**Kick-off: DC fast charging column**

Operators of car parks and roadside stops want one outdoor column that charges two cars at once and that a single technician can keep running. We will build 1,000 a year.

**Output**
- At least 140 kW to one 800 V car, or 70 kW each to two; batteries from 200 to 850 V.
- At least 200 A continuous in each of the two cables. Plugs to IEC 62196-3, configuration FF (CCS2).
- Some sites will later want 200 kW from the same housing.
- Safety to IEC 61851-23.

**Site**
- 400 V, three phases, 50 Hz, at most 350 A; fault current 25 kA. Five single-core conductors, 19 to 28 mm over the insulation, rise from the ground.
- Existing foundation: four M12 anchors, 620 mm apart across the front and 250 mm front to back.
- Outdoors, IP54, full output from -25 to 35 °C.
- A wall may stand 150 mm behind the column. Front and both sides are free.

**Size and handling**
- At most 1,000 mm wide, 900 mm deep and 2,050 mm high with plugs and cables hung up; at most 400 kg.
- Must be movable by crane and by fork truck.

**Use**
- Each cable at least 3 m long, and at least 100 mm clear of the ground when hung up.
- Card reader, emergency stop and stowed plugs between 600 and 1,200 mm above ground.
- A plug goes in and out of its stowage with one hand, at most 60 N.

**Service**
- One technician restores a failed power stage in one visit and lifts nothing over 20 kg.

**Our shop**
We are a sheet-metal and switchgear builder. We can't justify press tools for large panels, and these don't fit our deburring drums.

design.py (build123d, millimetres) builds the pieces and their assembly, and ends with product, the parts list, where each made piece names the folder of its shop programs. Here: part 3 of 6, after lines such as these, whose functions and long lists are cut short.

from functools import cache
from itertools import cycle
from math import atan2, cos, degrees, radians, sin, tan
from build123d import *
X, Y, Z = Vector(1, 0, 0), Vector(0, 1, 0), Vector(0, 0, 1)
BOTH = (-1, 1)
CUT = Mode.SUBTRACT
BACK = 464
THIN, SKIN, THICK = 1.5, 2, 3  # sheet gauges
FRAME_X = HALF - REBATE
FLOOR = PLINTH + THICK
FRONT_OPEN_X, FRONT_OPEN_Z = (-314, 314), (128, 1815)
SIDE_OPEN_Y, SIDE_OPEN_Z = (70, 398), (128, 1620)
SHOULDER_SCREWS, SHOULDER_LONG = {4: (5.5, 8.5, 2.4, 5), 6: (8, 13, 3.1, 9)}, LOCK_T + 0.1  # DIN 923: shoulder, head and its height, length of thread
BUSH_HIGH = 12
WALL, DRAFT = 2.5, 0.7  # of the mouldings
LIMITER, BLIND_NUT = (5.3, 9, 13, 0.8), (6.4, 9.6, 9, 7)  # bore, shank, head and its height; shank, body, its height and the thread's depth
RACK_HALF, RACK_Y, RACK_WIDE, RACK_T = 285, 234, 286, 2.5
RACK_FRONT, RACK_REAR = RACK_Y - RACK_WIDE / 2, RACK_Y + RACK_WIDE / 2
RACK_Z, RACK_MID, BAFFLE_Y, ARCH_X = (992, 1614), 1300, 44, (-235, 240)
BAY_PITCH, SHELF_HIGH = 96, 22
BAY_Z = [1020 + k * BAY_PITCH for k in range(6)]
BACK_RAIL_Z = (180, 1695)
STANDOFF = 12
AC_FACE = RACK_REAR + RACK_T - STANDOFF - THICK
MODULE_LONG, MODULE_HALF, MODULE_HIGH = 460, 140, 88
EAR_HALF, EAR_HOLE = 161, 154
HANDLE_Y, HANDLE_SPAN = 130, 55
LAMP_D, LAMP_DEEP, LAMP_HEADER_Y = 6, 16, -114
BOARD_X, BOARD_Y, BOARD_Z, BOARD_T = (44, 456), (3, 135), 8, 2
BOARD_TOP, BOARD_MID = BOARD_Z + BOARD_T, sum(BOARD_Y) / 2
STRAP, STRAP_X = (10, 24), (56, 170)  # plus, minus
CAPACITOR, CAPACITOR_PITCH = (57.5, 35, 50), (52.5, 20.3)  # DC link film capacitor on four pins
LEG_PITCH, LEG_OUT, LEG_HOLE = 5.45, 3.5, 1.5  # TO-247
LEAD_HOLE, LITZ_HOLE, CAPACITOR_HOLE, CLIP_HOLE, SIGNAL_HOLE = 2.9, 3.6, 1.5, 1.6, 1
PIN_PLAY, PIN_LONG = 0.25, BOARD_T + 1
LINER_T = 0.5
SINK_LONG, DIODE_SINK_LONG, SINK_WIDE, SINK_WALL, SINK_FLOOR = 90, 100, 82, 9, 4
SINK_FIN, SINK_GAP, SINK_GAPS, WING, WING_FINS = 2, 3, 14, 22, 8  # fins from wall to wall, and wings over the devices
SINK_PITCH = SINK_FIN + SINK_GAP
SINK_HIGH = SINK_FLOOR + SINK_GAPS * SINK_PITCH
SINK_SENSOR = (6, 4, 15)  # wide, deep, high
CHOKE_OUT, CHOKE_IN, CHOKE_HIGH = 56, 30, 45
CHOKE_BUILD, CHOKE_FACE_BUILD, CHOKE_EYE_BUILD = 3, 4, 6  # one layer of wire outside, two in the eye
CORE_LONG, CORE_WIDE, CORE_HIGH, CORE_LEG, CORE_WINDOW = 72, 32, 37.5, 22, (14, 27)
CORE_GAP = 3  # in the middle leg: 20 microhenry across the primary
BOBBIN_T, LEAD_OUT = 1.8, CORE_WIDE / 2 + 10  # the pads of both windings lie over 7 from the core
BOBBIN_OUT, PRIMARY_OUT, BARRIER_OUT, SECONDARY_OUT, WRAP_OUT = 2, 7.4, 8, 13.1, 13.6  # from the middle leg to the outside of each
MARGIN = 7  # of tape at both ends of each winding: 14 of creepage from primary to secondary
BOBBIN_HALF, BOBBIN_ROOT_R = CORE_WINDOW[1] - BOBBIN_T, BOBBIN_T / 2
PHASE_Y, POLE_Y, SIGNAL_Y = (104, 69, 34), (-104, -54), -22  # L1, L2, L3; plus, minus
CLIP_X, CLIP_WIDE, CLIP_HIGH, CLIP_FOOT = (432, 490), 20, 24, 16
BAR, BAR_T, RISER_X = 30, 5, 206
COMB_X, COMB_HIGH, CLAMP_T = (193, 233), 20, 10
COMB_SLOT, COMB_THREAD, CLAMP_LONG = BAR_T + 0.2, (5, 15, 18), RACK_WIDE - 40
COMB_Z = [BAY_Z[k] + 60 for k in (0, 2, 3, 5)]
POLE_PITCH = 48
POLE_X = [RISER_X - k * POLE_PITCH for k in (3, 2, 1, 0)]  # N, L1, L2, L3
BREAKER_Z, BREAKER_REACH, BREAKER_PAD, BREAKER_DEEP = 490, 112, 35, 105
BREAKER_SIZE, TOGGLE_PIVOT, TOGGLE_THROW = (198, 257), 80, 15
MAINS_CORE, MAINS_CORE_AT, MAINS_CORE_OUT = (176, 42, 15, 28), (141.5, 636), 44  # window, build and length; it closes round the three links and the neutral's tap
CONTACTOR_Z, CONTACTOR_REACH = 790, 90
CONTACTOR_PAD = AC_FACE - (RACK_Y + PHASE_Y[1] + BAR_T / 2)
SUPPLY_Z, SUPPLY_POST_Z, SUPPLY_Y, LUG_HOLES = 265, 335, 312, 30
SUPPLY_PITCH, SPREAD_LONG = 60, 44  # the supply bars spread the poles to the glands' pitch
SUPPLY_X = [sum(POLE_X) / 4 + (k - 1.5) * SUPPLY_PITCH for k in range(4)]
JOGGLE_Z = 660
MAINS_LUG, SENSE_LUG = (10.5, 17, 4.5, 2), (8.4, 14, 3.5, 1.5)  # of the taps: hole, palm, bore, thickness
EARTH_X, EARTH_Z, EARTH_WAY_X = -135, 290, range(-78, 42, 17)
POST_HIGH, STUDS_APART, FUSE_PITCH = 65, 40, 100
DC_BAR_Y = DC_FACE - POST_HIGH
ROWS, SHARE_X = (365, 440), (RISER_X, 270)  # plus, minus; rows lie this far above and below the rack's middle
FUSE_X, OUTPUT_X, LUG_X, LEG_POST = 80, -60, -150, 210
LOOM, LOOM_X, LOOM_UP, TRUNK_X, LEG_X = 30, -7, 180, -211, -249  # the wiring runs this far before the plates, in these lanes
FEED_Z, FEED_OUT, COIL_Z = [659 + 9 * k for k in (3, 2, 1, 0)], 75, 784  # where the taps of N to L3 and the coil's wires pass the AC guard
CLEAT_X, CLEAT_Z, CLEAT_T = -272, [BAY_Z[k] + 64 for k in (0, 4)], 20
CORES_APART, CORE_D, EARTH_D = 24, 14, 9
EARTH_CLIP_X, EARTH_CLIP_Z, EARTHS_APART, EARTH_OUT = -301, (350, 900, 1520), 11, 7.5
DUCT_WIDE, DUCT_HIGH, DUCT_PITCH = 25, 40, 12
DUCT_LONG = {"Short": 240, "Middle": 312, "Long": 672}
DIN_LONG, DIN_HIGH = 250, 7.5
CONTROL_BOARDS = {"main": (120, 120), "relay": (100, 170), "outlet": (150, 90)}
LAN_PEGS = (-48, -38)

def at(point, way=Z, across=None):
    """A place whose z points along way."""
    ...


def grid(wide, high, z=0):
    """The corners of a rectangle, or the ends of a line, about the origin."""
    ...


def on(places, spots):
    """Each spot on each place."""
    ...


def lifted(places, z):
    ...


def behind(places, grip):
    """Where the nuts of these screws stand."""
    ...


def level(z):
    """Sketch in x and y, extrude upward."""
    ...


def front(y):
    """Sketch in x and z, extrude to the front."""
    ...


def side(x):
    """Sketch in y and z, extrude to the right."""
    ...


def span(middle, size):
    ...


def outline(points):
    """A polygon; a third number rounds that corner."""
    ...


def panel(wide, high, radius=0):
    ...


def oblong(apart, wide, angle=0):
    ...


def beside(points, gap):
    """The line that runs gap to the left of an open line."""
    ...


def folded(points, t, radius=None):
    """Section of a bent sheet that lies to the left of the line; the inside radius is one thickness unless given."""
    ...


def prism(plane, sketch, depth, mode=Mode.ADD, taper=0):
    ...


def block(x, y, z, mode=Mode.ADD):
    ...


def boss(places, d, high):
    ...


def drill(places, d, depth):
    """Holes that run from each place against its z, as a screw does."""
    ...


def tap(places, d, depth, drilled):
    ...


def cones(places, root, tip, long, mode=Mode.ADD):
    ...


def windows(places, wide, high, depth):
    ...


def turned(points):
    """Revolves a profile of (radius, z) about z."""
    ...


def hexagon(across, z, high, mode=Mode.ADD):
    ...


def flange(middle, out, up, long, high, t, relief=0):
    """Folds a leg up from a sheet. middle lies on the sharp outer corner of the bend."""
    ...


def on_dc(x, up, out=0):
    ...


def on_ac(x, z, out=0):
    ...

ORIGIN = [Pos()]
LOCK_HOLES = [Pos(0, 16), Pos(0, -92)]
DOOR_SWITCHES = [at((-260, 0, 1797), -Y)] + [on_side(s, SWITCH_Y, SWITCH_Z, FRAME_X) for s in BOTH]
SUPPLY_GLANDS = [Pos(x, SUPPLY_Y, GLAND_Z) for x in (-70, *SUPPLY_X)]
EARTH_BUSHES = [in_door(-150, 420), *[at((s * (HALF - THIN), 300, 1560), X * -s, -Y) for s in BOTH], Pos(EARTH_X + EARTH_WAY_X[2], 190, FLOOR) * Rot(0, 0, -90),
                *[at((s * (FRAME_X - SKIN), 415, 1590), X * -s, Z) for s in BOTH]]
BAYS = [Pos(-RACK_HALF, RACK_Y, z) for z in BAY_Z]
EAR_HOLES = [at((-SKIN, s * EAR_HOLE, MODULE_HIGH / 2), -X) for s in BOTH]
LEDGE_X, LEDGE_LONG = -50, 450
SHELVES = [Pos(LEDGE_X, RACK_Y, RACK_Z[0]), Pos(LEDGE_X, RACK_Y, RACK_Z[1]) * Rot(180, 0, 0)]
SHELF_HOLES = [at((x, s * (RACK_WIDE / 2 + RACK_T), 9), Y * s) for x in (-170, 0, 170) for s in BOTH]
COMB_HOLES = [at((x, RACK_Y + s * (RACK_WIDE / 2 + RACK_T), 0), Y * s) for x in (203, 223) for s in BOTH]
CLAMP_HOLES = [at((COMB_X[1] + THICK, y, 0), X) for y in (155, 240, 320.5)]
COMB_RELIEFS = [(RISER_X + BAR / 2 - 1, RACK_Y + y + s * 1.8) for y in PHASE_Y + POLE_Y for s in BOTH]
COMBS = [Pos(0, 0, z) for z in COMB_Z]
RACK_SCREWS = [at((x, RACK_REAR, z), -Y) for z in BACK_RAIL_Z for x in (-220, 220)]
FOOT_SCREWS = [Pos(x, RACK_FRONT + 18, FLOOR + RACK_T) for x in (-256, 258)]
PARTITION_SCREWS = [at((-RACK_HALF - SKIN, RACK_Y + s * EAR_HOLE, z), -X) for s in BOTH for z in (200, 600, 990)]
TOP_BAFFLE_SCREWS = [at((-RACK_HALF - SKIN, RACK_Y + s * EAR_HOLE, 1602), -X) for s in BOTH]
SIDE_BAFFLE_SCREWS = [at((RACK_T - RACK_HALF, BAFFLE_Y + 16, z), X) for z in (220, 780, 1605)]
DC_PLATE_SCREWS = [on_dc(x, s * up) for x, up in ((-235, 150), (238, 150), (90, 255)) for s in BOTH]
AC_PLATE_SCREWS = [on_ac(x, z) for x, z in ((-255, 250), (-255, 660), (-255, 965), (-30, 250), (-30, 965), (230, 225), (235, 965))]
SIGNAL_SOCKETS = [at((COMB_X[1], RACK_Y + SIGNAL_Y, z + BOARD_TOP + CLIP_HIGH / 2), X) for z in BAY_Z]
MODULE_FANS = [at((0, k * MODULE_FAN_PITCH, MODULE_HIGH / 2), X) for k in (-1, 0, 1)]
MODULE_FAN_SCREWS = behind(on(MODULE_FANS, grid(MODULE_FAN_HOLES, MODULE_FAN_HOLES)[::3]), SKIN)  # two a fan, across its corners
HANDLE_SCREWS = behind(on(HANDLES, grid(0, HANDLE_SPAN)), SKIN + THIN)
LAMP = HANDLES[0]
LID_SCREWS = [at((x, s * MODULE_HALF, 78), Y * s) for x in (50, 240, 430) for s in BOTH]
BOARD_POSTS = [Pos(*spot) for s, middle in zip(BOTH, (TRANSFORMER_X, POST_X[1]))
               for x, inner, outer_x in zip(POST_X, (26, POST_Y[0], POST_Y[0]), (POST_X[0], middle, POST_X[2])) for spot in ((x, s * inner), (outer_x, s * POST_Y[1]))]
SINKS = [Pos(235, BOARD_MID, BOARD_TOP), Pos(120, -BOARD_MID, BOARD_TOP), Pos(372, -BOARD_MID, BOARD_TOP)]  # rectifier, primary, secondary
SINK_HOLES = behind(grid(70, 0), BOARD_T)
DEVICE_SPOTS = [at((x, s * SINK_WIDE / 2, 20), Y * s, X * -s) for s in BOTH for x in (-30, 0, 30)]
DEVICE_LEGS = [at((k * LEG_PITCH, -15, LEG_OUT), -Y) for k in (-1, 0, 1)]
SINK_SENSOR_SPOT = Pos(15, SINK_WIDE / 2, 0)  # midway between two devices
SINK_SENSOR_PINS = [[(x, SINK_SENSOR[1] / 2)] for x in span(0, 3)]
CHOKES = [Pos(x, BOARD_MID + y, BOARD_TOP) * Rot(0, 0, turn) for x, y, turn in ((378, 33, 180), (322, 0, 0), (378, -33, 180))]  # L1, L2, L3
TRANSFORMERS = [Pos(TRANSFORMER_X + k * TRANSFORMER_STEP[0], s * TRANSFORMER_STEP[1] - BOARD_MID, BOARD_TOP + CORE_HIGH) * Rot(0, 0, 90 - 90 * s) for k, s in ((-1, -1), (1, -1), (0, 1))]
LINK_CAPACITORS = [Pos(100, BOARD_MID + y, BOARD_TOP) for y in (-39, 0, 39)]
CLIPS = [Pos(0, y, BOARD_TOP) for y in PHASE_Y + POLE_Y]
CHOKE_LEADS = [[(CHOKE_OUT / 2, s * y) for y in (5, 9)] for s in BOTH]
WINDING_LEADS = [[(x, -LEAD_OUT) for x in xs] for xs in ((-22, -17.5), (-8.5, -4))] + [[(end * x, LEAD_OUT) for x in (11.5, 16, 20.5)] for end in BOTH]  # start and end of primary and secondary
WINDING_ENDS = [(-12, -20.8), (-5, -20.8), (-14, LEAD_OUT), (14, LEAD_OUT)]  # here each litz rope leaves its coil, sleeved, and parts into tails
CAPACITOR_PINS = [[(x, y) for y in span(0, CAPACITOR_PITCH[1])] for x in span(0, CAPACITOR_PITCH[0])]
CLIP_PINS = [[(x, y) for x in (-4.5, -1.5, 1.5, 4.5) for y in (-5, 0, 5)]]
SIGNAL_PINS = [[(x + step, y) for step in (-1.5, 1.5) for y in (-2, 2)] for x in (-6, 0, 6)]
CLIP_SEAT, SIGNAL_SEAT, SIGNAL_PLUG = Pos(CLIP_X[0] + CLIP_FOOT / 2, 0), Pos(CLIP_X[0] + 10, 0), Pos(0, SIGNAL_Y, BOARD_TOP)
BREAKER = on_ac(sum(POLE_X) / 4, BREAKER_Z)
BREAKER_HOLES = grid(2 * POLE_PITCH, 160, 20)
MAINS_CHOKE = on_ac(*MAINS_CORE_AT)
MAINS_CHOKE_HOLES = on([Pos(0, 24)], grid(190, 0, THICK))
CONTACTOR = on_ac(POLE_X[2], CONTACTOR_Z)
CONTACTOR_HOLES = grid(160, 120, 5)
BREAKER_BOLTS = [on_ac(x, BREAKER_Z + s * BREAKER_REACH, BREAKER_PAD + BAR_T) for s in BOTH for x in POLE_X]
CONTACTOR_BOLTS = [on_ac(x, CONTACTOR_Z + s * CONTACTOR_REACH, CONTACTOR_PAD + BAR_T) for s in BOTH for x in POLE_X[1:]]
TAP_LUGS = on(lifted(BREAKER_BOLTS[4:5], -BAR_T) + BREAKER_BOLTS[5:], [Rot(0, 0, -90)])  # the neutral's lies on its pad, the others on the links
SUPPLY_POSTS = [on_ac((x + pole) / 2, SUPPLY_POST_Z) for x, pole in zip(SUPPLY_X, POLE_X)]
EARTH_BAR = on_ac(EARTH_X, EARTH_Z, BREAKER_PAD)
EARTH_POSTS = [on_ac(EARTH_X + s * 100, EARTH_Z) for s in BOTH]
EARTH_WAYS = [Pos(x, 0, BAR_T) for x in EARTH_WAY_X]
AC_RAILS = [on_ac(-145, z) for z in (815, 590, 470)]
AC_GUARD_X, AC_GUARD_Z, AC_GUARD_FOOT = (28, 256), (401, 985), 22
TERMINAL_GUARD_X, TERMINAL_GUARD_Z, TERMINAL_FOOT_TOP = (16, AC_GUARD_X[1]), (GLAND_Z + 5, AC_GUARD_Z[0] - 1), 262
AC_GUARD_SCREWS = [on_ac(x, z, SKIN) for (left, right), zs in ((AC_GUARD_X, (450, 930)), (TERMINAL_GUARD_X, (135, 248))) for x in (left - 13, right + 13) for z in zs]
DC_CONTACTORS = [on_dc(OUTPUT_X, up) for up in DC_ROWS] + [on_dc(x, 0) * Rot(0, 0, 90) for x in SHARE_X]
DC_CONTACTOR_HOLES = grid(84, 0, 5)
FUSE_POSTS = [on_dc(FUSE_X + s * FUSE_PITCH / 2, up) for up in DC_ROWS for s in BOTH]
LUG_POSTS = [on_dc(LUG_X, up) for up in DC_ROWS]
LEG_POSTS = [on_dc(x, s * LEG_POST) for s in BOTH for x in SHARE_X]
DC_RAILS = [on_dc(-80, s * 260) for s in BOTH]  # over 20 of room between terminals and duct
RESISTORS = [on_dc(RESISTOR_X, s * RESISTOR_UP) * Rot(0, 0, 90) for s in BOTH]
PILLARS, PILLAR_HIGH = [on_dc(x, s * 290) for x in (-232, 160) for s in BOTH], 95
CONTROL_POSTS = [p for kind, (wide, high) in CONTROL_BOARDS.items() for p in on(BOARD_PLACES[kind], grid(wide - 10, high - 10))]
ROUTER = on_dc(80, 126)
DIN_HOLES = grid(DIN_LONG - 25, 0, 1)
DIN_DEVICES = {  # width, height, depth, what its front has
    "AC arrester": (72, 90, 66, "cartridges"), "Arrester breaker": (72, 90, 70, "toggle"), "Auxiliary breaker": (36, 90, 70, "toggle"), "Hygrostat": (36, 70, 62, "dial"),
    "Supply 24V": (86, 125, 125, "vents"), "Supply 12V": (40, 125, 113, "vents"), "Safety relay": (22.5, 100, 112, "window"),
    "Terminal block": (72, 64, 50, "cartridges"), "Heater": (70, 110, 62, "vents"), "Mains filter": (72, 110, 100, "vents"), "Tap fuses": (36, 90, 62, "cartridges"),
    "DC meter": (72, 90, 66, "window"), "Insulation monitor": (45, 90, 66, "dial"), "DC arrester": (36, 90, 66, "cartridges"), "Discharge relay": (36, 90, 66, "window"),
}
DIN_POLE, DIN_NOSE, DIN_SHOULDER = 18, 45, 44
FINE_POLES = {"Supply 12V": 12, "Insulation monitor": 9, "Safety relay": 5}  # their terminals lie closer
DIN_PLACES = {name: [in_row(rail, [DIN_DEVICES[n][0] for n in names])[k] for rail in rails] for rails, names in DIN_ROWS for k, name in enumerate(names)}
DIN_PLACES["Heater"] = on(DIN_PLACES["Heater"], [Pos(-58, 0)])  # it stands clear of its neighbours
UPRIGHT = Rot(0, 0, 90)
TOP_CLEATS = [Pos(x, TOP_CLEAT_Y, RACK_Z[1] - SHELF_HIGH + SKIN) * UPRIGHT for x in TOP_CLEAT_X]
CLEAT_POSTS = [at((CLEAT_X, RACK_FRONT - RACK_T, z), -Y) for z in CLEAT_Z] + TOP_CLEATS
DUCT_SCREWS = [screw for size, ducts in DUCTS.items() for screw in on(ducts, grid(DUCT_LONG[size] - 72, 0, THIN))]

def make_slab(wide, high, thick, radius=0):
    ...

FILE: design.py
# ---------------------------------------------------------------- rack, all of it
def rack_holes():
    """The holes that both walls have."""
    drill(PARTITION_SCREWS + TOP_BAFFLE_SCREWS, 5, 6)
    drill(on(BAYS, EAR_HOLES), 7.1, 6)
    drill(on(SHELVES, SHELF_HOLES) + on(COMBS, COMB_HOLES), 5.5, RACK_T)
    drill(lifted(DC_PLATE_SCREWS + AC_PLATE_SCREWS, -THICK), 7.1, STANDOFF)


def make_rack_front_wall():
    face = RACK_FRONT - RACK_T
    with BuildPart() as wall:
        line = [(RACK_T - RACK_HALF, BAFFLE_Y), (RACK_T - RACK_HALF, face), (RACK_HALF, face), (RACK_HALF, face + 35)]
        prism(level(FLOOR), folded(line, RACK_T), RACK_Z[1] - FLOOR)
        prism(front(RACK_FRONT), outline([(ARCH_X[0], FLOOR), (ARCH_X[1], FLOOR), (ARCH_X[1], RACK_Z[0], 6), (ARCH_X[0], RACK_Z[0], 6)]), RACK_T, CUT)
        for foot in FOOT_SCREWS:
            flange((foot.position.X, face, FLOOR), -Z, Y, 26, 34, RACK_T, RACK_T)
        drill(FOOT_SCREWS, 7, RACK_T)
        drill(SIDE_BAFFLE_SCREWS, 5.5, RACK_T)
        drill(DOOR_SWITCHES[2:], 10, 60)
        drill(CLEAT_POSTS, 5, RACK_T)
        drill(DUCT_SCREWS, 4, 6)
        rack_holes()
    return wall.part


def make_rack_rear_wall():  # its wide flange is the rear air baffle
    with BuildPart() as wall:
        line = [(-RACK_HALF, BACK - 6), (-RACK_HALF, RACK_REAR), (RACK_HALF, RACK_REAR), (RACK_HALF, RACK_REAR + 25)]
        prism(level(FLOOR), folded(line, RACK_T), BACK_RAIL_Z[1] + 30 - FLOOR)
        drill(RACK_SCREWS, 7, RACK_T)
        rack_holes()
    return wall.part


def make_rack_shelf():
    with BuildPart() as shelf:
        half = RACK_WIDE / 2
        prism(side(-LEDGE_LONG / 2), folded([(half, 0), (half, SHELF_HIGH), (-half, SHELF_HIGH), (-half, 0)], SKIN), LEDGE_LONG)
        drill(SHELF_HOLES, 3.8, 6)
        drill(on([SHELVES[1].inverse()], TOP_CLEATS), 5, SKIN)
    return shelf.part


def make_module_ledge():
    with BuildPart() as ledge:
        prism(side(-LEDGE_LONG / 2), folded([(0, 18), (0, -SKIN), (20, -SKIN)], SKIN), LEDGE_LONG)
    return ledge.part


def make_blanking_plate():
    with BuildPart() as plate:
        prism(side(0), Pos(0, MODULE_HIGH / 2) * panel(2 * EAR_HALF, BAY_PITCH - 2, 3), -SKIN)
        drill(EAR_HOLES, 5.5, SKIN)
    return plate.part


def make_inlet_partition():  # its slots pass a share of the air to the AC gear
    with BuildPart() as partition:
        block((-RACK_HALF - SKIN, -RACK_HALF), span(RACK_Y, 2 * EAR_HALF), (FLOOR + 2, BAY_Z[0] - 5))
        windows([at((-RACK_HALF - SKIN, RACK_Y, 320 + 20 * k), -X) for k in range(6)], 180, 8, SKIN)
        drill(PARTITION_SCREWS, 5.5, SKIN)
        drill(DOOR_SWITCHES[1:2], 10, 60)
    return partition.part


def make_top_baffle():
    with BuildPart() as baffle:
        top = RACK_Z[1] + 3
        prism(front(RACK_Y + EAR_HALF), folded([(-RACK_HALF, BAY_Z[-1] + MODULE_HIGH + 5), (-RACK_HALF, top), (4 - FRAME_X, top)], SKIN), 2 * EAR_HALF)
        drill(TOP_BAFFLE_SCREWS, 5.5, SKIN)
    return baffle.part


def make_side_baffle():
    with BuildPart() as baffle:
        prism(level(FLOOR + 2), folded([(4 - FRAME_X, BAFFLE_Y + 2), (-RACK_HALF, BAFFLE_Y + 2), (-RACK_HALF, SIDE_OPEN_Y[0])], SKIN), RACK_Z[1] - FLOOR - 2)
        drill(SIDE_BAFFLE_SCREWS, 3.8, 6)
    return baffle.part


def make_ac_plate():
    with BuildPart() as plate:
        block((-275, RACK_HALF - 2), (AC_FACE, AC_FACE + THICK), (230, RACK_Z[0] - 6))
        block((TERMINAL_GUARD_X[0] - AC_GUARD_FOOT, RACK_HALF - 2), (AC_FACE, AC_FACE + THICK), TERMINAL_GUARD_Z)
        drill(lifted(RACK_SCREWS[1:2], RACK_REAR - AC_FACE), 22, THICK)  # passes the rack's bolt and its socket
        drill(AC_PLATE_SCREWS, 5.5, THICK)
        drill(on([BREAKER], BREAKER_HOLES) + on([CONTACTOR], CONTACTOR_HOLES) + on([MAINS_CHOKE], MAINS_CHOKE_HOLES) + on(AC_RAILS, DIN_HOLES) + AC_GUARD_SCREWS, 5, 25)
        drill(SUPPLY_POSTS + EARTH_POSTS, 6, THICK)
        drill(DUCT_SCREWS, 4, 6)
    return plate.part


def make_dc_plate():
    with BuildPart() as plate:
        half = [(295, 300, 4), (172, 300, 4), (172, 470, 4), (-175, 470, 4), (-175, 300, 4), (-245, 300, 4)]
        prism(Plane(on_dc(0, 0)), outline(half + [(x, -up, r) for x, up, r in half[::-1]]), -THICK)
        drill(DC_PLATE_SCREWS, 5.5, THICK)
        drill(on(DC_CONTACTORS, DC_CONTACTOR_HOLES) + on(DC_RAILS, DIN_HOLES) + PILLARS, 5, 10)
        drill(FUSE_POSTS + LUG_POSTS + LEG_POSTS, 6, THICK)
        drill(on(RESISTORS + [ROUTER], grid(84, 0)) + DUCT_SCREWS, 4, 6)
        drill(CONTROL_POSTS, 4.2, STANDOFF)
    return plate.part


def hood_section(left, right):
    face = AC_FACE - BREAKER_DEEP - 1
    return folded([(right + AC_GUARD_FOOT, AC_FACE), (right, AC_FACE), (right, face), (left, face), (left, AC_FACE), (left - AC_GUARD_FOOT, AC_FACE)], SKIN)

def make_ac_guard():
    (left, right), (low, high) = AC_GUARD_X, AC_GUARD_Z
    with BuildPart() as guard:
        prism(level(low), hood_section(left, right), high - low)
        prism(Plane(BREAKER).offset(BREAKER_DEEP), panel(64, 94, 3), 6, CUT)
        prism(Plane(CONTACTOR).offset(BREAKER_DEEP), panel(152, 150, 3), 6, CUT)
        drill(AC_GUARD_SCREWS, 5.5, SKIN)
        drill([at((left, AC_FACE - LOOM, COIL_Z), X)], 10, SKIN)
        prism(side(left), Pos(AC_FACE - FEED_OUT, sum(FEED_Z) / 4) * oblong(FEED_Z[0] - FEED_Z[-1], 10, 90), -SKIN, CUT)
    return guard.part


def make_terminal_guard():  # shuts in the site cables' lugs and the supply bars, from the gland plate to the breaker's case
    low, high = TERMINAL_GUARD_Z
    with BuildPart() as guard:
        prism(level(low), hood_section(*TERMINAL_GUARD_X), high - low)
        block((-RACK_HALF, RACK_HALF), (AC_FACE - 2 * SKIN, AC_FACE), (TERMINAL_FOOT_TOP, high), CUT)  # the feet end under the wiring duct
        drill(AC_GUARD_SCREWS, 5.5, SKIN)
    return guard.part


def make_dc_guard():
    with BuildPart() as guard:
        prism(Plane(on_dc(20, 0, PILLAR_HIGH)), panel(530, 926, 8), THICK)
        drill(lifted(PILLARS, PILLAR_HIGH + THICK), 5.5, THICK)
    return guard.part


# ---------------------------------------------------------------- bars and their supports, all of them
def make_bar_comb():
    with BuildPart() as comb:
        block(COMB_X, (RACK_FRONT, RACK_REAR), span(0, COMB_HIGH))
        for y in PHASE_Y + POLE_Y:
            block(span(RISER_X, BAR), span(RACK_Y + y, COMB_SLOT), span(0, COMB_HIGH), CUT)
        drill([Pos(x, y, COMB_HIGH / 2) for x, y in COMB_RELIEFS], 3, COMB_HIGH)
        tap(lifted(COMB_HOLES, -RACK_T), *COMB_THREAD)
        drill(CLAMP_HOLES, 5.5, 50)
    return comb.part


def make_bar_clamp():
    with BuildPart() as clamp:
        edge = RISER_X - BAR / 2
        block((edge - CLAMP_T, edge), span(RACK_Y, CLAMP_LONG), span(0, COMB_HIGH))
        drill(CLAMP_HOLES, 5, 60)
    return clamp.part


def make_back_plane():  # touch guard behind the risers; it carries the signal sockets
    with BuildPart() as plane:
        block((COMB_X[1], COMB_X[1] + THICK), span(RACK_Y, RACK_WIDE - 6), RACK_Z)
        slots = [Pos(RACK_Y + 14 * k, z + 15) for z in BAY_Z for k in range(-9, 10) if abs(14 * k - SIGNAL_Y) > 18]
        prism(side(COMB_X[1]), Sketch([spot * oblong(54, 9, 90).face() for spot in slots]), THICK, CUT)
        drill(on(COMBS, CLAMP_HOLES), 5.5, THICK)
        drill(on(SIGNAL_SOCKETS, grid(0, 24, THICK)), 3.4, THICK)
        drill(lifted(SIGNAL_SOCKETS, THICK), 10, THICK)
    return plane.part


def bent_bar(x, line):
    """A bar bent flatwise along the (y, z) line of its middle."""
    prism(side(x - BAR / 2), folded(beside(line, -BAR_T / 2), BAR_T), BAR)


def ac_riser(phase):
    """From the contactor's upper pad, joggled to its own plane and up behind the bays."""
    x, pad, y = POLE_X[phase + 1], RACK_Y + PHASE_Y[1], RACK_Y + PHASE_Y[phase]
    low = CONTACTOR_Z + CONTACTOR_REACH - BAR / 2
    run, top = low + 92, COMB_Z[-1] + 20
    with BuildPart() as riser:
        joggle = [(pad, low + 42), (y, low + 42 + abs(y - pad))] if y != pad else []
        bent_bar(x, [(pad, low), *joggle, (y, run)])
        block((x - BAR / 2, RISER_X + BAR / 2), span(y, BAR_T), (run, run + BAR))
        block(span(RISER_X, BAR), span(y, BAR_T), (run, top))
        drill(CONTACTOR_BOLTS, 11, BAR_T)
    return riser.part


def make_riser_l1():
    return ac_riser(0)


def make_riser_l2():
    return ac_riser(1)


def make_riser_l3():
    return ac_riser(2)


def make_breaker_link():
    low, high = BREAKER_Z + BREAKER_REACH - BAR / 2, CONTACTOR_Z - CONTACTOR_REACH + BAR / 2
    near, far = AC_FACE - BREAKER_PAD - BAR_T / 2, AC_FACE - CONTACTOR_PAD - BAR_T / 2
    start, end = span(JOGGLE_Z, near - far)
    with BuildPart() as link:
        bent_bar(0, [(near, low), (near, start), (far, end), (far, high)])
        drill([on_ac(0, z, 80) for z in (low + BAR / 2, high - BAR / 2)], 11, 80)
    return link.part


def spreader(pole):  # bar end 30 for the site cable's two-hole lug
    aside, top, post = POLE_X[pole] - SUPPLY_X[pole], BREAKER_Z - BREAKER_REACH - SUPPLY_Z, SUPPLY_POST_Z - SUPPLY_Z
    low, high = span(post, SPREAD_LONG)
    line = [(0, -BAR / 2), (0, low), (aside, high), (aside, top + BAR / 2)]
    with BuildPart() as bar:
        prism(level(0), folded(beside(line, -BAR / 2), BAR, BAR_T), BAR_T)
        drill([Pos(*spot, BAR_T) for spot in ((0, 0), (0, LUG_HOLES), (aside, top))], 11, BAR_T)
        drill([Pos(aside / 2, post, BAR_T)], 9, BAR_T)
    return bar.part


def make_outer_supply_bar():
    return spreader(0)


def make_supply_bar():
    return spreader(1)


def make_earth_bar():
    with BuildPart() as bar:
        block(span(0, 200 + BAR), span(0, BAR), (0, BAR_T))
        drill(grid(200, 0, BAR_T), 9, BAR_T)
        drill(EARTH_WAYS, 6, BAR_T)
        drill([Pos(SUPPLY_GLANDS[0].position.X - EARTH_X, 0, BAR_T)], 11, BAR_T)
    return bar.part


def dc_riser(pole):
    """Behind the upper three bays, over the rack's wall and up to its row; the lower one is the same, turned."""
    y, row = RACK_Y + POLE_Y[pole], ROWS[pole]
    with BuildPart() as riser:
        bent_bar(0, [(y, 12), (y, row - 35), (DC_BAR_Y + BAR_T / 2, row - 35), (DC_BAR_Y + BAR_T / 2, row + BAR / 2)])
        drill([at((0, DC_BAR_Y, row), -Y)], 9, BAR_T)
    return riser.part


def make_plus_riser():
    return dc_riser(0)


def make_minus_riser():
    return dc_riser(1)


def group_bar(pole):
    """From the riser to the fuse or shunt, with a leg to the sharing contactor."""
    x, row, start, end, h = SHARE_X[pole], ROWS[pole], FUSE_X + FUSE_PITCH / 2, STUDS_APART / 2, BAR / 2
    with BuildPart() as bar:
        shape = [(start - h, row - h), (x - h, row - h, 4), (x - h, end - 12), (x + h, end - 12), (x + h, row + h, 4), (start - h, row + h)]
        prism(level(-BAR_T / 2), outline(shape), BAR_T)
        drill([Pos(*spot, BAR_T) for spot in ((start, row), (RISER_X, row), (x, LEG_POST), (x, end))], 9, 2 * BAR_T)
    return bar.part


def make_plus_bar():
    return group_bar(0)


def make_minus_bar():
    return group_bar(1)


def make_outlet_bar():  # from an output contactor to the post on either side of it
    near, far = STUDS_APART / 2, OUTPUT_X - LUG_X
    with BuildPart() as bar:
        block((near - 12, far + BAR / 2), span(0, BAR), (0, BAR_T))
        drill([Pos(x, 0, BAR_T) for x in (near, far)], 9, BAR_T)
    return bar.part


# ---------------------------------------------------------------- switchgear and controls, all of them
def make_breaker():
    bolts = [BREAKER.inverse() * bolt for bolt in BREAKER_BOLTS]
    with BuildPart() as breaker:
        prism(level(0), panel(*BREAKER_SIZE, 4), BREAKER_DEEP)
        prism(level(BREAKER_DEEP), panel(60, 90, 3), 6)
        windows(lifted(bolts, BREAKER_DEEP - BREAKER_PAD - BAR_T), BAR + 4, BAR + 4, BREAKER_DEEP - BREAKER_PAD)
        drill(bolts, 10, 24)
        drill(lifted(BREAKER_HOLES, 90), 11, 90)
        drill(BREAKER_HOLES, 5.5, 20)
        for s in BOTH:  # the toggle's gate
            prism(Plane(Pos(0, 0, TOGGLE_PIVOT) * Rot(s * TOGGLE_THROW, 0, 0)), panel(24.2, 18), 40, CUT)
        drill([at((15.1, 0, TOGGLE_PIVOT), X)], 24.1, 30.2)
    return breaker.part


def make_breaker_toggle():
    with BuildPart() as toggle:
        boss([at((-15, 0, 0), X)], 24, 30)
        prism(level(0), panel(24, 18, 2), 68)
    return toggle.part


def make_mains_choke():  # a cased tape-wound core; the bars are its single turn
    wide, high, build, long = MAINS_CORE
    with BuildPart() as choke:
        block(span(0, wide + 2 * build), (-long / 2, long / 2 + 18), (0, THICK))
        block(span(0, wide - 20), span(0, long), (0, MAINS_CORE_OUT))
        for grow, mode in ((build, Mode.ADD), (0, CUT)):
            prism(front(long / 2), Pos(0, MAINS_CORE_OUT) * panel(wide + 2 * grow, high + 2 * grow, 8 + grow), long, mode)
        drill(MAINS_CHOKE_HOLES, 5.5, THICK)
    return choke.part


def make_ac_contactor():
    pads = lifted([CONTACTOR.inverse() * bolt for bolt in CONTACTOR_BOLTS], -BAR_T)
    with BuildPart() as contactor:
        prism(level(0), panel(176, 140, 4), 5)
        prism(level(0), panel(146, 144, 4), 150)
        with Locations([Pos(k * POLE_PITCH, 0, 162) for k in (-1, 0, 1)]):  # arc chambers
            Box(POLE_PITCH - 6, 120, 24)
        with Locations(lifted(pads, -6)):
            Box(BAR, BAR + 8, 12)
        drill(pads, 10, 12)
        drill(CONTACTOR_HOLES, 5.5, 5)
    return contactor.part


def make_dc_contactor():
    with BuildPart() as contactor:
        prism(level(0), panel(98, 24, 6), 5)
        prism(level(0), panel(70, 46, 5), POST_HIGH - 3)
        block(span(0, 4), span(0, 40), (0, POST_HIGH + 14))  # barrier
        boss(grid(STUDS_APART, 0), 20, POST_HIGH)
        drill(grid(STUDS_APART, 0, POST_HIGH), 8, 16)
        drill(DC_CONTACTOR_HOLES, 5.5, 5)
    return contactor.part


def make_post(across, high, stud, thread, stud_long=8):
    """A hexagon post with a stud below and a tapped hole above."""
    with BuildPart() as post:
        hexagon(across, 0, high)
        boss([Pos(0, 0, -stud_long)], stud, stud_long)
        drill([Pos(0, 0, high)], thread, 16)
    return post.part


def make_fuse():
    with BuildPart() as fuse:
        prism(level(0), panel(FUSE_PITCH + 26, 26, 3), THICK)
        boss([at((-27, 0, THICK / 2), X)], 38, 54)
        drill(grid(FUSE_PITCH, 0, THICK), 9, THICK)
    return fuse.part


def make_shunt():
    with BuildPart() as shunt:
        prism(level(0), panel(FUSE_PITCH + 26, BAR, 2), THICK)
        for s in BOTH:
            block(span(s * 30, 14), span(0, BAR), (0, 18))
        for z in (8, 14):
            block(span(0, 50), span(0, BAR - 4), span(z, 2))
        drill(grid(FUSE_PITCH, 0, THICK), 9, THICK)
    return shunt.part


def make_lug(hole, palm, bore, t):
    with BuildPart() as lug:
        r = bore / 2 + t / 2
        prism(level(0), Pos(-palm / 4, 0) * panel(1.5 * palm, palm, palm / 4), t)
        boss([at((-0.8 * palm, 0, r + 0.1), -X)], 2 * r, 1.4 * palm)
        drill([at((-2.2 * palm, 0, r + 0.1), -X)], bore, 1.1 * palm)
        drill([Pos(0, 0, t)], hole, t)
    return lug.part


def make_din_rail():  # DIN rail 35 x 7.5
    with BuildPart() as rail:
        lip = DIN_HIGH - 1
        prism(side(-DIN_LONG / 2), folded([(-17.5, lip), (-13.5, lip), (-13.5, 0), (13.5, 0), (13.5, lip), (17.5, lip)], 1, 0.5), DIN_LONG)
        prism(level(0), Sketch([Pos(x + 12.5 - DIN_LONG / 2, 0) * oblong(9.7, 5.3).face() for x in range(0, DIN_LONG, 25)]), 1, CUT)
    return rail.part


def din_poles(name):
    pitch = FINE_POLES.get(name, DIN_POLE)
    count = int(DIN_DEVICES[name][0] // pitch)
    return [Pos((k - (count - 1) / 2) * pitch, 0) for k in range(count)]


def make_din_device(name):  # DIN foot; z = 0 lies on the rail's lips
    wide, high, deep, fitting = DIN_DEVICES[name]
    shoulder, poles = deep - 6 if fitting == "vents" or deep > 80 else DIN_SHOULDER, din_poles(name)
    with BuildPart() as device:
        block(span(0, wide), span(0, high), (-5, shoulder))
        block(span(0, wide), span(0, DIN_NOSE), (0, deep))
        block(span(0, wide), span(0, 35.2), (-1.1, 0), CUT)
        block(span(0, wide), span(0, 31.5), (-5, 0), CUT)
        screws = on(poles, grid(0, (high + DIN_NOSE) / 2, shoulder))
        head = 4 if name in FINE_POLES else 6.5
        drill(screws, head, 4)
        windows(screws, head - 1.5, 1, 5)
        if fitting == "toggle":
            windows(lifted(poles, deep), 10, 22, 4)
            prism(side(3 - wide / 2), outline([(0, deep - 4), (9, deep - 4), (14, deep + 9, 1), (8, deep + 11, 1)]), wide - 6)
        elif fitting == "cartridges":
            windows(on(poles[1:], [Pos(-DIN_POLE / 2, 0, deep)]), 1, DIN_NOSE, deep - shoulder)
            windows(on(poles, [Pos(0, 10, deep)]), 10, 5, 1)
        elif fitting == "dial":
            cones([Pos(0, 0, deep)], 20, 18, 4)
            windows([Pos(0, 0, deep + 4)], 1.5, 12, 2)
        elif fitting == "vents":
            windows([Pos(0, 6 * k, deep) for k in range(-3, 4)], wide - 12, 3, 3)
        else:
            windows([Pos(0, 6, deep)], 0.7 * wide, 20, 1)
    return device.part


def make_cleat():
    with BuildPart() as cleat:
        prism(level(0), panel(CORES_APART + CORE_D + 8, 25, 3), CLEAT_T)
        drill([at((x, 13, CLEAT_T / 2), Y) for x in span(0, CORES_APART)], CORE_D, 26)
        drill([Pos(0, 0, CLEAT_T)], 5.5, CLEAT_T)
    return cleat.part


def make_earth_clip():
    with BuildPart() as clip:
        prism(level(0), panel(25, 25, 2), EARTH_OUT + EARTH_D / 3)
        drill([at((x, 13, EARTH_OUT), Y) for x in span(0, EARTHS_APART)], EARTH_D, 26)
    return clip.part


def make_duct(size):
    long = DUCT_LONG[size]
    with BuildPart() as duct:
        block(span(0, long), span(0, DUCT_WIDE), (0, DUCT_HIGH))
        block(span(0, long), span(0, DUCT_WIDE - 2 * THIN), (THIN, DUCT_HIGH), CUT)
        windows([Pos(x - long / 2, 0, DUCT_HIGH) for x in range(DUCT_PITCH, long, DUCT_PITCH)], 7, DUCT_WIDE, DUCT_HIGH - 8)
        drill(grid(long - 72, 0, THIN), 4.5, THIN)
    return duct.part


def make_duct_lid(size):
    long = DUCT_LONG[size]
    with BuildPart() as lid:
        block(span(0, long), span(0, DUCT_WIDE), (0, THIN))
        for s in BOTH:
            block(span(0, long), span(s * (DUCT_WIDE - 3 * THIN) / 2, THIN), (-4, 0))
    return lid.part


def make_eared_case(long, wide, high, apart):
    with BuildPart() as case:
        prism(level(0), panel(apart + 12, 16, 3), SKIN)
        prism(level(0), panel(long, wide, 3), high)
        drill(grid(apart, 0, SKIN), 4.5, SKIN)
    return case.part


def control_board(kind):
    wide, high = CONTROL_BOARDS[kind]
    with BuildPart() as board:
        prism(level(0), panel(wide, high, 2), 1.6)
        drill(grid(wide - 10, high - 10, 1.6), 3.2, 1.6)
    return board.part


def make_main_board():
    with BuildPart() as board:
        add(control_board("main"))
        drill(on([Pos(*LAN_PEGS)], grid(0, 11.4, 1.6)), 3.3, 1.6)  # for the pegs of the RJ45 jack
    return board.part


def make_relay_board():
    return control_board("relay")


def make_outlet_board():
    return control_board("outlet")


# ---------------------------------------------------------------- power module, all of it
def make_module_tray():
    with BuildPart() as tray:
        line = [(-MODULE_HALF, MODULE_HIGH), (-MODULE_HALF, 0), (MODULE_HALF, 0), (MODULE_HALF, MODULE_HIGH)]
        prism(side(2 * THIN), folded(line, THIN), MODULE_LONG - 2 * THIN)
        for s in BOTH:
            flange((0, s * MODULE_HALF, MODULE_HIGH / 2), -X, Y * -s, MODULE_HIGH - 12, 17, THIN)
        drill(HANDLE_SCREWS, 4.5, THIN)
        drill([LAMP], LAMP_D + 1, SKIN + THIN)
        drill(LID_SCREWS, 3.4, THIN)
        drill(lifted(BOARD_POSTS, THIN), 4.2, THIN)
    return tray.part


def make_module_lid():
    half, start, end = MODULE_HALF - THIN, 3 * THIN, MODULE_LONG - 2 * THIN
    with BuildPart() as lid:
        line = [(half, MODULE_HIGH - 16), (half, MODULE_HIGH), (-half, MODULE_HIGH), (-half, MODULE_HIGH - 16)]
        prism(side(start), folded(line, THIN), end - start)
        flange((MODULE_LONG, 0, MODULE_HIGH), X, -Z, 2 * half - 4 * THIN, MODULE_HIGH - 2, THIN)
        windows([at((MODULE_LONG, y, 0), X) for y in (*PHASE_Y, *POLE_Y, SIGNAL_Y)], CLIP_WIDE + 4, 2 * (BOARD_TOP + CLIP_HIGH + 2), THIN)
        windows([at((MODULE_LONG, 13 * k, 59), X) for k in range(-9, 10)], 10, 38, THIN)
        drill(LID_SCREWS, 3, 2 * THIN)
    return lid.part


def make_module_liner():  # insulates the solder side of both boards from the tray
    with BuildPart() as liner:
        prism(level(THIN), Pos(sum(BOARD_X) / 2, 0) * panel(BOARD_X[1] - BOARD_X[0] + 4, 2 * BOARD_Y[1] + 2, 3), LINER_T)
        drill(lifted(BOARD_POSTS, BOARD_Z), 6, BOARD_Z)
    return liner.part


def make_module_face():
    with BuildPart() as face:
        add(make_blanking_plate())
        for k, long in enumerate((74, 70, 60, 40)):  # a grille before each fan
            windows(on(MODULE_FANS, grid(0, 20 * k)), long, 7.5, SKIN)
        drill(MODULE_FAN_SCREWS + HANDLE_SCREWS, 4.5, 4)
        drill([LAMP], LAMP_D, SKIN)
    return face.part


def make_status_lamp():  # two barbed arms snap in behind the face
    r, core, tip = LAMP_D / 2, LAMP_D / 4, -SKIN - 4
    with BuildPart() as lamp:
        turned([(r - 0.8, 0), (r - 0.8, tip), (r - 0.3, tip), (r + 0.4, -SKIN), (r, -SKIN), (r, 0)])
        windows(ORIGIN, 2 * core, LAMP_D + 1, -tip)
        turned([(0, -LAMP_DEEP), (core, -LAMP_DEEP), (core, 0), (r + 1, 0), (r + 1, 1), (r - 0.5, 1), (r - 0.5, 4, 2), (0, 4)])
    return lamp.part


def make_module_handle():
    with BuildPart() as handle:
        with BuildLine() as path:
            half = HANDLE_SPAN / 2
            FilletPolyline((0, -half, 0), (0, -half, 26), (0, half, 26), (0, half, 0), radius=9)
        with BuildSketch(Plane((0, -half, 0))):
            Circle(4)
        sweep(path=path.line)
        drill(behind(grid(0, HANDLE_SPAN), 0), 4, 10)
    return handle.part


def pin_spots(places, terminals):
    return on(places, [Pos(*pin) for pins in terminals for pin in pins])


def solder_pins(place, terminals, hole):
    boss(behind(pin_spots([place], terminals), 0), hole - PIN_PLAY, PIN_LONG)


def power_board(s):
    with BuildPart() as board:
        prism(level(0), Pos(sum(BOARD_X) / 2, s * BOARD_MID) * panel(BOARD_X[1] - BOARD_X[0], BOARD_Y[1] - BOARD_Y[0], 2), BOARD_T)
        drill(lifted(BOARD_POSTS, BOARD_T) + on(SINKS, grid(70, 0)), 3.2, 12)
        drill(behind(on(SINKS, on(DEVICE_SPOTS, DEVICE_LEGS)), 0), LEG_HOLE, 20)
        for places, terminals, d in ((CHOKES, CHOKE_LEADS, LEAD_HOLE), (LINK_CAPACITORS, CAPACITOR_PINS, CAPACITOR_HOLE),
                                     (on(CLIPS, [CLIP_SEAT]), CLIP_PINS, CLIP_HOLE), ([SIGNAL_PLUG * SIGNAL_SEAT], SIGNAL_PINS, SIGNAL_HOLE),
                                     (TRANSFORMERS, WINDING_LEADS, LITZ_HOLE), (on(SINKS, [SINK_SENSOR_SPOT]), SINK_SENSOR_PINS, SIGNAL_HOLE)):
            drill(pin_spots(places, terminals), d, BOARD_TOP + CORE_HIGH)
    return board.part


def make_rectifier_board():
    return power_board(1)


def make_converter_board():
    return power_board(-1)


def make_link_strap():  # carries the DC link from board to board
    return make_slab(*STRAP, 2, 2)


def sink_section():
    with BuildSketch() as sketch:
        Rectangle(SINK_WIDE, SINK_HIGH, align=(Align.CENTER, Align.MIN))
        with Locations([(0, SINK_HIGH - k * SINK_PITCH) for k in range(WING_FINS)]):
            Rectangle(SINK_WIDE + 2 * WING, SINK_FIN, align=(Align.CENTER, Align.MAX))
        fillet(sketch.vertices(), 0.8)
        with Locations([(0, SINK_FLOOR + SINK_GAP / 2 + k * SINK_PITCH) for k in range(SINK_GAPS)]):
            SlotOverall(SINK_WIDE - 2 * SINK_WALL, SINK_GAP, mode=CUT)
    return sketch.sketch


def make_heat_sink(long=SINK_LONG):
    with BuildPart() as sink:
        prism(side(-long / 2), sink_section(), long)
        drill(DEVICE_SPOTS, 3, SINK_WALL + SINK_GAP / 2)
        drill(SINK_HOLES, 3, BOARD_T + SINK_FLOOR)
    return sink.part


def make_power_device():  # TO-247 on a ceramic pad
    with BuildPart() as device:
        block(span(0, 16), (-15, 6), (0, 6))
        boss(DEVICE_LEGS, 1.4, 6 + BOARD_T)
        drill([Pos(0, 0, 6)], 3.6, 6)
    return device.part


def make_sink_sensor():  # stands on the board, against the sink's wall
    wide, deep, high = SINK_SENSOR
    with BuildPart() as sensor:
        block(span(0, wide), (0, deep), (0, high))
        solder_pins(Pos(), SINK_SENSOR_PINS, SIGNAL_HOLE)
    return sensor.part


def make_capacitor():  # potted box
    with BuildPart() as box:
        prism(level(0), panel(*CAPACITOR[:2], 1.5), CAPACITOR[2])
        solder_pins(Pos(), CAPACITOR_PINS, CAPACITOR_HOLE)
    return box.part


def toroid_section(outside=0, face=0, eye=0):
    inner, outer = CHOKE_IN / 2 - eye, CHOKE_OUT / 2 + outside
    return Plane.XZ * Pos((inner + outer) / 2, CHOKE_HIGH / 2 + CHOKE_FACE_BUILD) * panel(outer - inner, CHOKE_HIGH + 2 * face, 1 + face)


def make_choke_core():  # Sendust powder (FeSiAl), permeability 40
    with BuildPart() as core:
        revolve(toroid_section(), Axis.Z)
    return core.part


def make_choke_winding():
    with BuildPart() as winding:
        revolve(toroid_section(CHOKE_BUILD, CHOKE_FACE_BUILD, CHOKE_EYE_BUILD), Axis.Z)
        revolve(toroid_section(), Axis.Z, mode=CUT)
        windows([at((CHOKE_OUT / 2 + CHOKE_BUILD, 0, CHOKE_FACE_BUILD + CHOKE_HIGH / 2), X)], 3, CHOKE_HIGH - 2 * CHOKE_FACE_BUILD, 2 * CHOKE_BUILD)  # the first and last turns part here
    return winding.part


def make_transformer_core():  # one half; z = 0 is the mating face
    with BuildPart() as core:
        block(span(0, CORE_LONG), span(0, CORE_WIDE), (-CORE_HIGH, 0))
        windows(grid(CORE_LEG + CORE_WINDOW[0], 0), CORE_WINDOW[0], CORE_WIDE, CORE_WINDOW[1])
        windows(ORIGIN, CORE_LEG, CORE_WIDE, CORE_GAP / 2)
    return core.part


def round_leg(gap):
    return panel(CORE_LEG + 2 * gap, CORE_WIDE + 2 * gap, gap)


def bobbin_bore():
    half = CORE_WINDOW[1]
    with BuildPart() as room:
        prism(level(-half), round_leg(0.3), 2 * half, taper=-0.55)
    return room.part


def ridged_leg(gap):
    """The right half of round_leg, with draft from the parting."""
    x, y = CORE_LEG / 2 + gap, CORE_WIDE / 2 + gap
    corner = y - x * tan(radians(DRAFT))
    return outline([(0, -y), (x, -corner, gap), (x, corner, gap), (0, y)])


def make_transformer_bobbin():
    middle = CORE_WINDOW[1] - BOBBIN_T / 2
    with BuildPart() as bobbin:
        for end in BOTH:
            prism(side(0), Pos(0, end * middle) * panel(CORE_LONG, BOBBIN_T), CORE_LONG / 2, taper=DRAFT)
        prism(level(-CORE_HIGH), ridged_leg(WRAP_OUT), 2 * CORE_HIGH, Mode.INTERSECT)
        prism(level(-middle), ridged_leg(BOBBIN_OUT), 2 * middle)
        fillet([edge for edge in bobbin.edges(Select.NEW) if edge.center().X > 1], BOBBIN_ROOT_R)
        mirror(about=Plane.YZ)
        notch = [(2, CORE_WIDE / 2 + 3), (CORE_LONG / 2, CORE_WIDE / 2 + 2.6), (CORE_LONG / 2, CORE_WIDE), (2, CORE_WIDE)]
        for u in BOTH:  # the leads come down through notches in the lower flange
            for v in BOTH:
                prism(level(0), outline([(u * x, v * y) for x, y in notch]), -CORE_HIGH, CUT)
        add(bobbin_bore(), mode=CUT)
    return bobbin.part


def winding(inner, outer, half=BOBBIN_HALF - MARGIN):
    with BuildPart() as coil:
        prism(level(-half), round_leg(outer), 2 * half)
        prism(level(-half), round_leg(inner), 2 * half, CUT)
    return coil.part


def make_primary_winding():
    return winding(BOBBIN_OUT, PRIMARY_OUT)


def make_secondary_winding():
    return winding(BARRIER_OUT, SECONDARY_OUT)


def taping(inner, outer, over, ends, root=0):
    """Margins at both ends of a winding, the lower one open for its leads, and layers from flange to flange over it. root: the bobbin's fillet under it."""
    with BuildPart() as tape:
        add(winding(inner, outer, BOBBIN_HALF))
        if root:
            fillet([edge for end in tape.faces().filter_by(Plane.XY) for edge in end.inner_wires()[0].edges()], root)
        windows([Pos(*end) for end in ends], 8, 12, BOBBIN_HALF)
        add(winding(outer, over, BOBBIN_HALF))
        add(winding(inner, outer), mode=CUT)
    return tape.part


def make_winding_barrier():
    return taping(BOBBIN_OUT, PRIMARY_OUT, BARRIER_OUT, WINDING_ENDS[:2], BOBBIN_ROOT_R)


def make_winding_wrap():
    return taping(BARRIER_OUT, SECONDARY_OUT, WRAP_OUT, WINDING_ENDS[2:])


def make_bar_clip():  # sprung jaws in an insulating case
    with BuildPart() as clip:
        block(CLIP_X, span(0, CLIP_WIDE), (0, CLIP_HIGH))
        tip, h = CLIP_X[1], BAR_T / 2
        prism(level(0), outline([(tip - 18, -h), (tip - 4, -h), (tip, -h - 2), (tip, h + 2), (tip - 4, h), (tip - 18, h)]), CLIP_HIGH, CUT)
        solder_pins(CLIP_SEAT, CLIP_PINS, CLIP_HOLE)
    return clip.part


def make_signal_plug():
    with BuildPart() as plug:
        block((CLIP_X[0], MODULE_LONG + 10), span(0, CLIP_WIDE - 6), (0, CLIP_HIGH))
        block((MODULE_LONG, CLIP_X[1]), span(0, 10), span(CLIP_HIGH / 2, 16))
        solder_pins(SIGNAL_SEAT, SIGNAL_PINS, SIGNAL_HOLE)
    return plug.part


def make_signal_socket():
    with BuildPart() as socket:
        block(span(0, 16), span(0, 32), (-40, 0))
        block(span(0, 10.2), span(0, 16.2), (-40, -26), CUT)
        drill(grid(0, 24), 3, 8)
    return socket.part


# ---------------------------------------------------------------- standard parts
HEADS = {  # across, high
    "ISO7380": {4: (7.6, 2.2), 5: (9.5, 2.75), 6: (10.5, 3.3), 8: (14, 4.4)},
    "ISO7045": {3: (5.6, 2.4), 4: (8, 3.1), 5: (9.5, 3.7)},
    "TAPPING": {3.5: (6.6, 2.9), 4.8: (9.1, 4)},
    "ISO4762": {4: (7, 4), 5: (8.5, 5)},
    "ISO4017": {6: (10, 4), 8: (13, 5.3), 10: (16, 6.4), 12: (18, 7.5)},
}
CONICAL_WASHERS = {8: (18, 2), 10: (23, 2.5)}  # across, thick


@cache
def make_screw(code):
    kind, size = code.split()
    d, long = map(float, size.lstrip("M").split("x"))
    across, high = HEADS[kind][d]
    with BuildPart() as screw:
        boss([Pos(0, 0, -long)], d, long)
        if kind == "ISO4017":
            hexagon(across, 0, high)
        else:
            r, edge = across / 2, high * (0.1 if kind == "ISO4762" else 0.35)
            crown = [(r, high, 0.85 * high)] if kind == "ISO7380" else [(r, high - edge), (r - edge, high)]
            turned([(0, 0), (r, 0), *crown, (0, high)])
            hexagon(0.6 * d, high / 2, high, CUT)
    return screw.part


def make_shoulder_screw(d):  # z = 0 is the shoulder's seat
    shoulder, head, high, long = SHOULDER_SCREWS[d]
    with BuildPart() as screw:
        boss([Pos(0, 0, -long)], d, long)
        boss(ORIGIN, shoulder, SHOULDER_LONG)
        boss([Pos(0, 0, SHOULDER_LONG)], head, high)
        windows([Pos(0, 0, SHOULDER_LONG + high)], head, d / 4, high / 2)
    return screw.part


def make_bar_bolt(d, long):  # z = 0 lies under its captive conical washer
    across, thick = CONICAL_WASHERS[d]
    with BuildPart() as bolt:
        add(Pos(0, 0, thick) * make_screw(f"ISO4017 M{d}x{long}"))
        boss(ORIGIN, across, thick)
    return bolt.part

def make_blind_nut():  # closed at its end, so that no water follows the thread
    shank, body, high, deep = BLIND_NUT
    with BuildPart() as nut:
        turned([(2.5, -0.9), (shank / 2, -0.9), (shank / 2, 0), (body / 2, 0), (body / 2, high, 1), (0, high), (0, deep), (2.5, deep)])
    return nut.part


def make_insert():
    with BuildPart() as insert:
        turned([(2, 0), (2.5, 0), (2.5, -8), (2, -8)])
    return insert.part


# ---------------------------------------------------------------- bill of materials
PIECES, PLACES = {}, {}
ANTHRACITE, BLACK, GREY = "#2e2e2e paint", "#262626 plastic", "light grey plastic"
COATED, BRIGHT = ("stainless steel 304", ANTHRACITE), ("stainless steel 304", "stainless steel")
BASE, ZINC, TINNED = ("mild steel S235", ANTHRACITE), ("galvanised steel DX51D", "zinc steel"), ("copper ETP", "copper")  # bars are tinned at their joints
SPRING = ("stainless spring steel 301", "stainless steel")
LIGHT, EXTRUDED = ("aluminium 5052-H32", "aluminium"), ("aluminium 6063-T6", "aluminium")
SPONGE, EPDM = ("foam", "black rubber"), ("rubber EPDM", "#3a3a3a rubber")
LAMINATE, CLEAR, BOARD = ("GPO-3 laminate", "#a8322a plastic"), ("PC V0", "clear"), ("FR4", "green plastic")
SHELL, SILVERED, WOUND = ("PC V0", "#58585a plastic"), ("copper CuCr1Zr", "silver"), ("copper winding", "copper")
TAPED = ("insulation winding", "#d9b52f plastic")


def listed(name, entry, piece, places):
    PIECES[name], PLACES[name] = entry, places
    return [place * piece for place in places]


def made(name, stock, piece, places=ORIGIN, **more):
    return listed(name, {"folder": name.lower().replace(" ", "_"), "material": stock[0], "finish": stock[1]} | more, piece, places)


def bought(name, what, material, finish, grams, piece, places, threads=()):
    entry = {"bought": what, "material": material, "finish": finish, "grams": grams}
    return listed(name, entry | ({"threads": list(threads)} if threads else {}), piece, places)


def standard(name, code, places, piece=None, finish="stainless steel"):
    return listed(name, {"bought": code, "finish": finish}, piece or make_screw(code), places)


def on_rail(name, what, grams, finish=GREY):
    return bought(name, f"{what}, with DIN rail clip", "PC V0", finish, grams, make_din_device(name), DIN_PLACES[name])


def thread(places, d, long, male=False):
    pitch = {3: 0.5, 4: 0.7, 5: 0.8, 6: 1, 8: 1.25}.get(d, 1.5)
    return [{"male": male, "d": d, "pitch": pitch, "from": list(p.position), "to": list((p * Pos(0, 0, -long)).position)} for p in places]


DOOR_HANDLE, SIDE_HANDLE = "swing handle with key cylinder, 148 x 28, IP65", "flush swing handle with key cylinder, 120 x 28, IP65"
EXHAUST, BLOWER = "axial fan motor 200 x 200 x 51, 24 V 60 W, 2800 rpm", "axial fan motor 80 x 80 x 38, 12 V 24 W, 9000 rpm"
STOP = "emergency stop switch 22 mm, head 40, latching, 2 NC, 24 V 2 A"
MAIN_SWITCH = "moulded-case circuit breaker 4 pole 400 V 400 A 36 kA with leakage trip"
INTERLOCK = "door interlock plunger switch M12, 24 V 2 A"

if __name__ == "__main__":
    front_middle, side_middle = sum(FRONT_OPEN_Z) / 2, sum(SIDE_OPEN_Z) / 2
    door_ends = [Pos(0, 0, front_middle) * Rot(0, turn, 0) for turn in (0, 180)]
    row_ends = [on_dc(0, 0, POST_HIGH + BAR_T / 2) * Rot(turn, 0, 0) for turn in (180, 0)]
    riser_ends = [Pos(RISER_X, 0, RACK_MID) * Rot(0, turn, 0) for turn in (180, 0)]
    ac_bolts = BREAKER_BOLTS[:4] + lifted(TAP_LUGS, MAINS_LUG[3]) + CONTACTOR_BOLTS
    post_bolts = lifted(SUPPLY_POSTS + EARTH_POSTS, BREAKER_PAD + BAR_T)
    earth_lugs = on([EARTH_BAR], on(EARTH_WAYS[:-1], [UPRIGHT]) + on(EARTH_WAYS[-1:], [UPRIGHT.inverse()])) + lifted(EARTH_BUSHES, BUSH_HIGH)  # the arrester's points up
    lock_threads = thread(behind(LOCK_HOLES, 0), 4, 5.5)
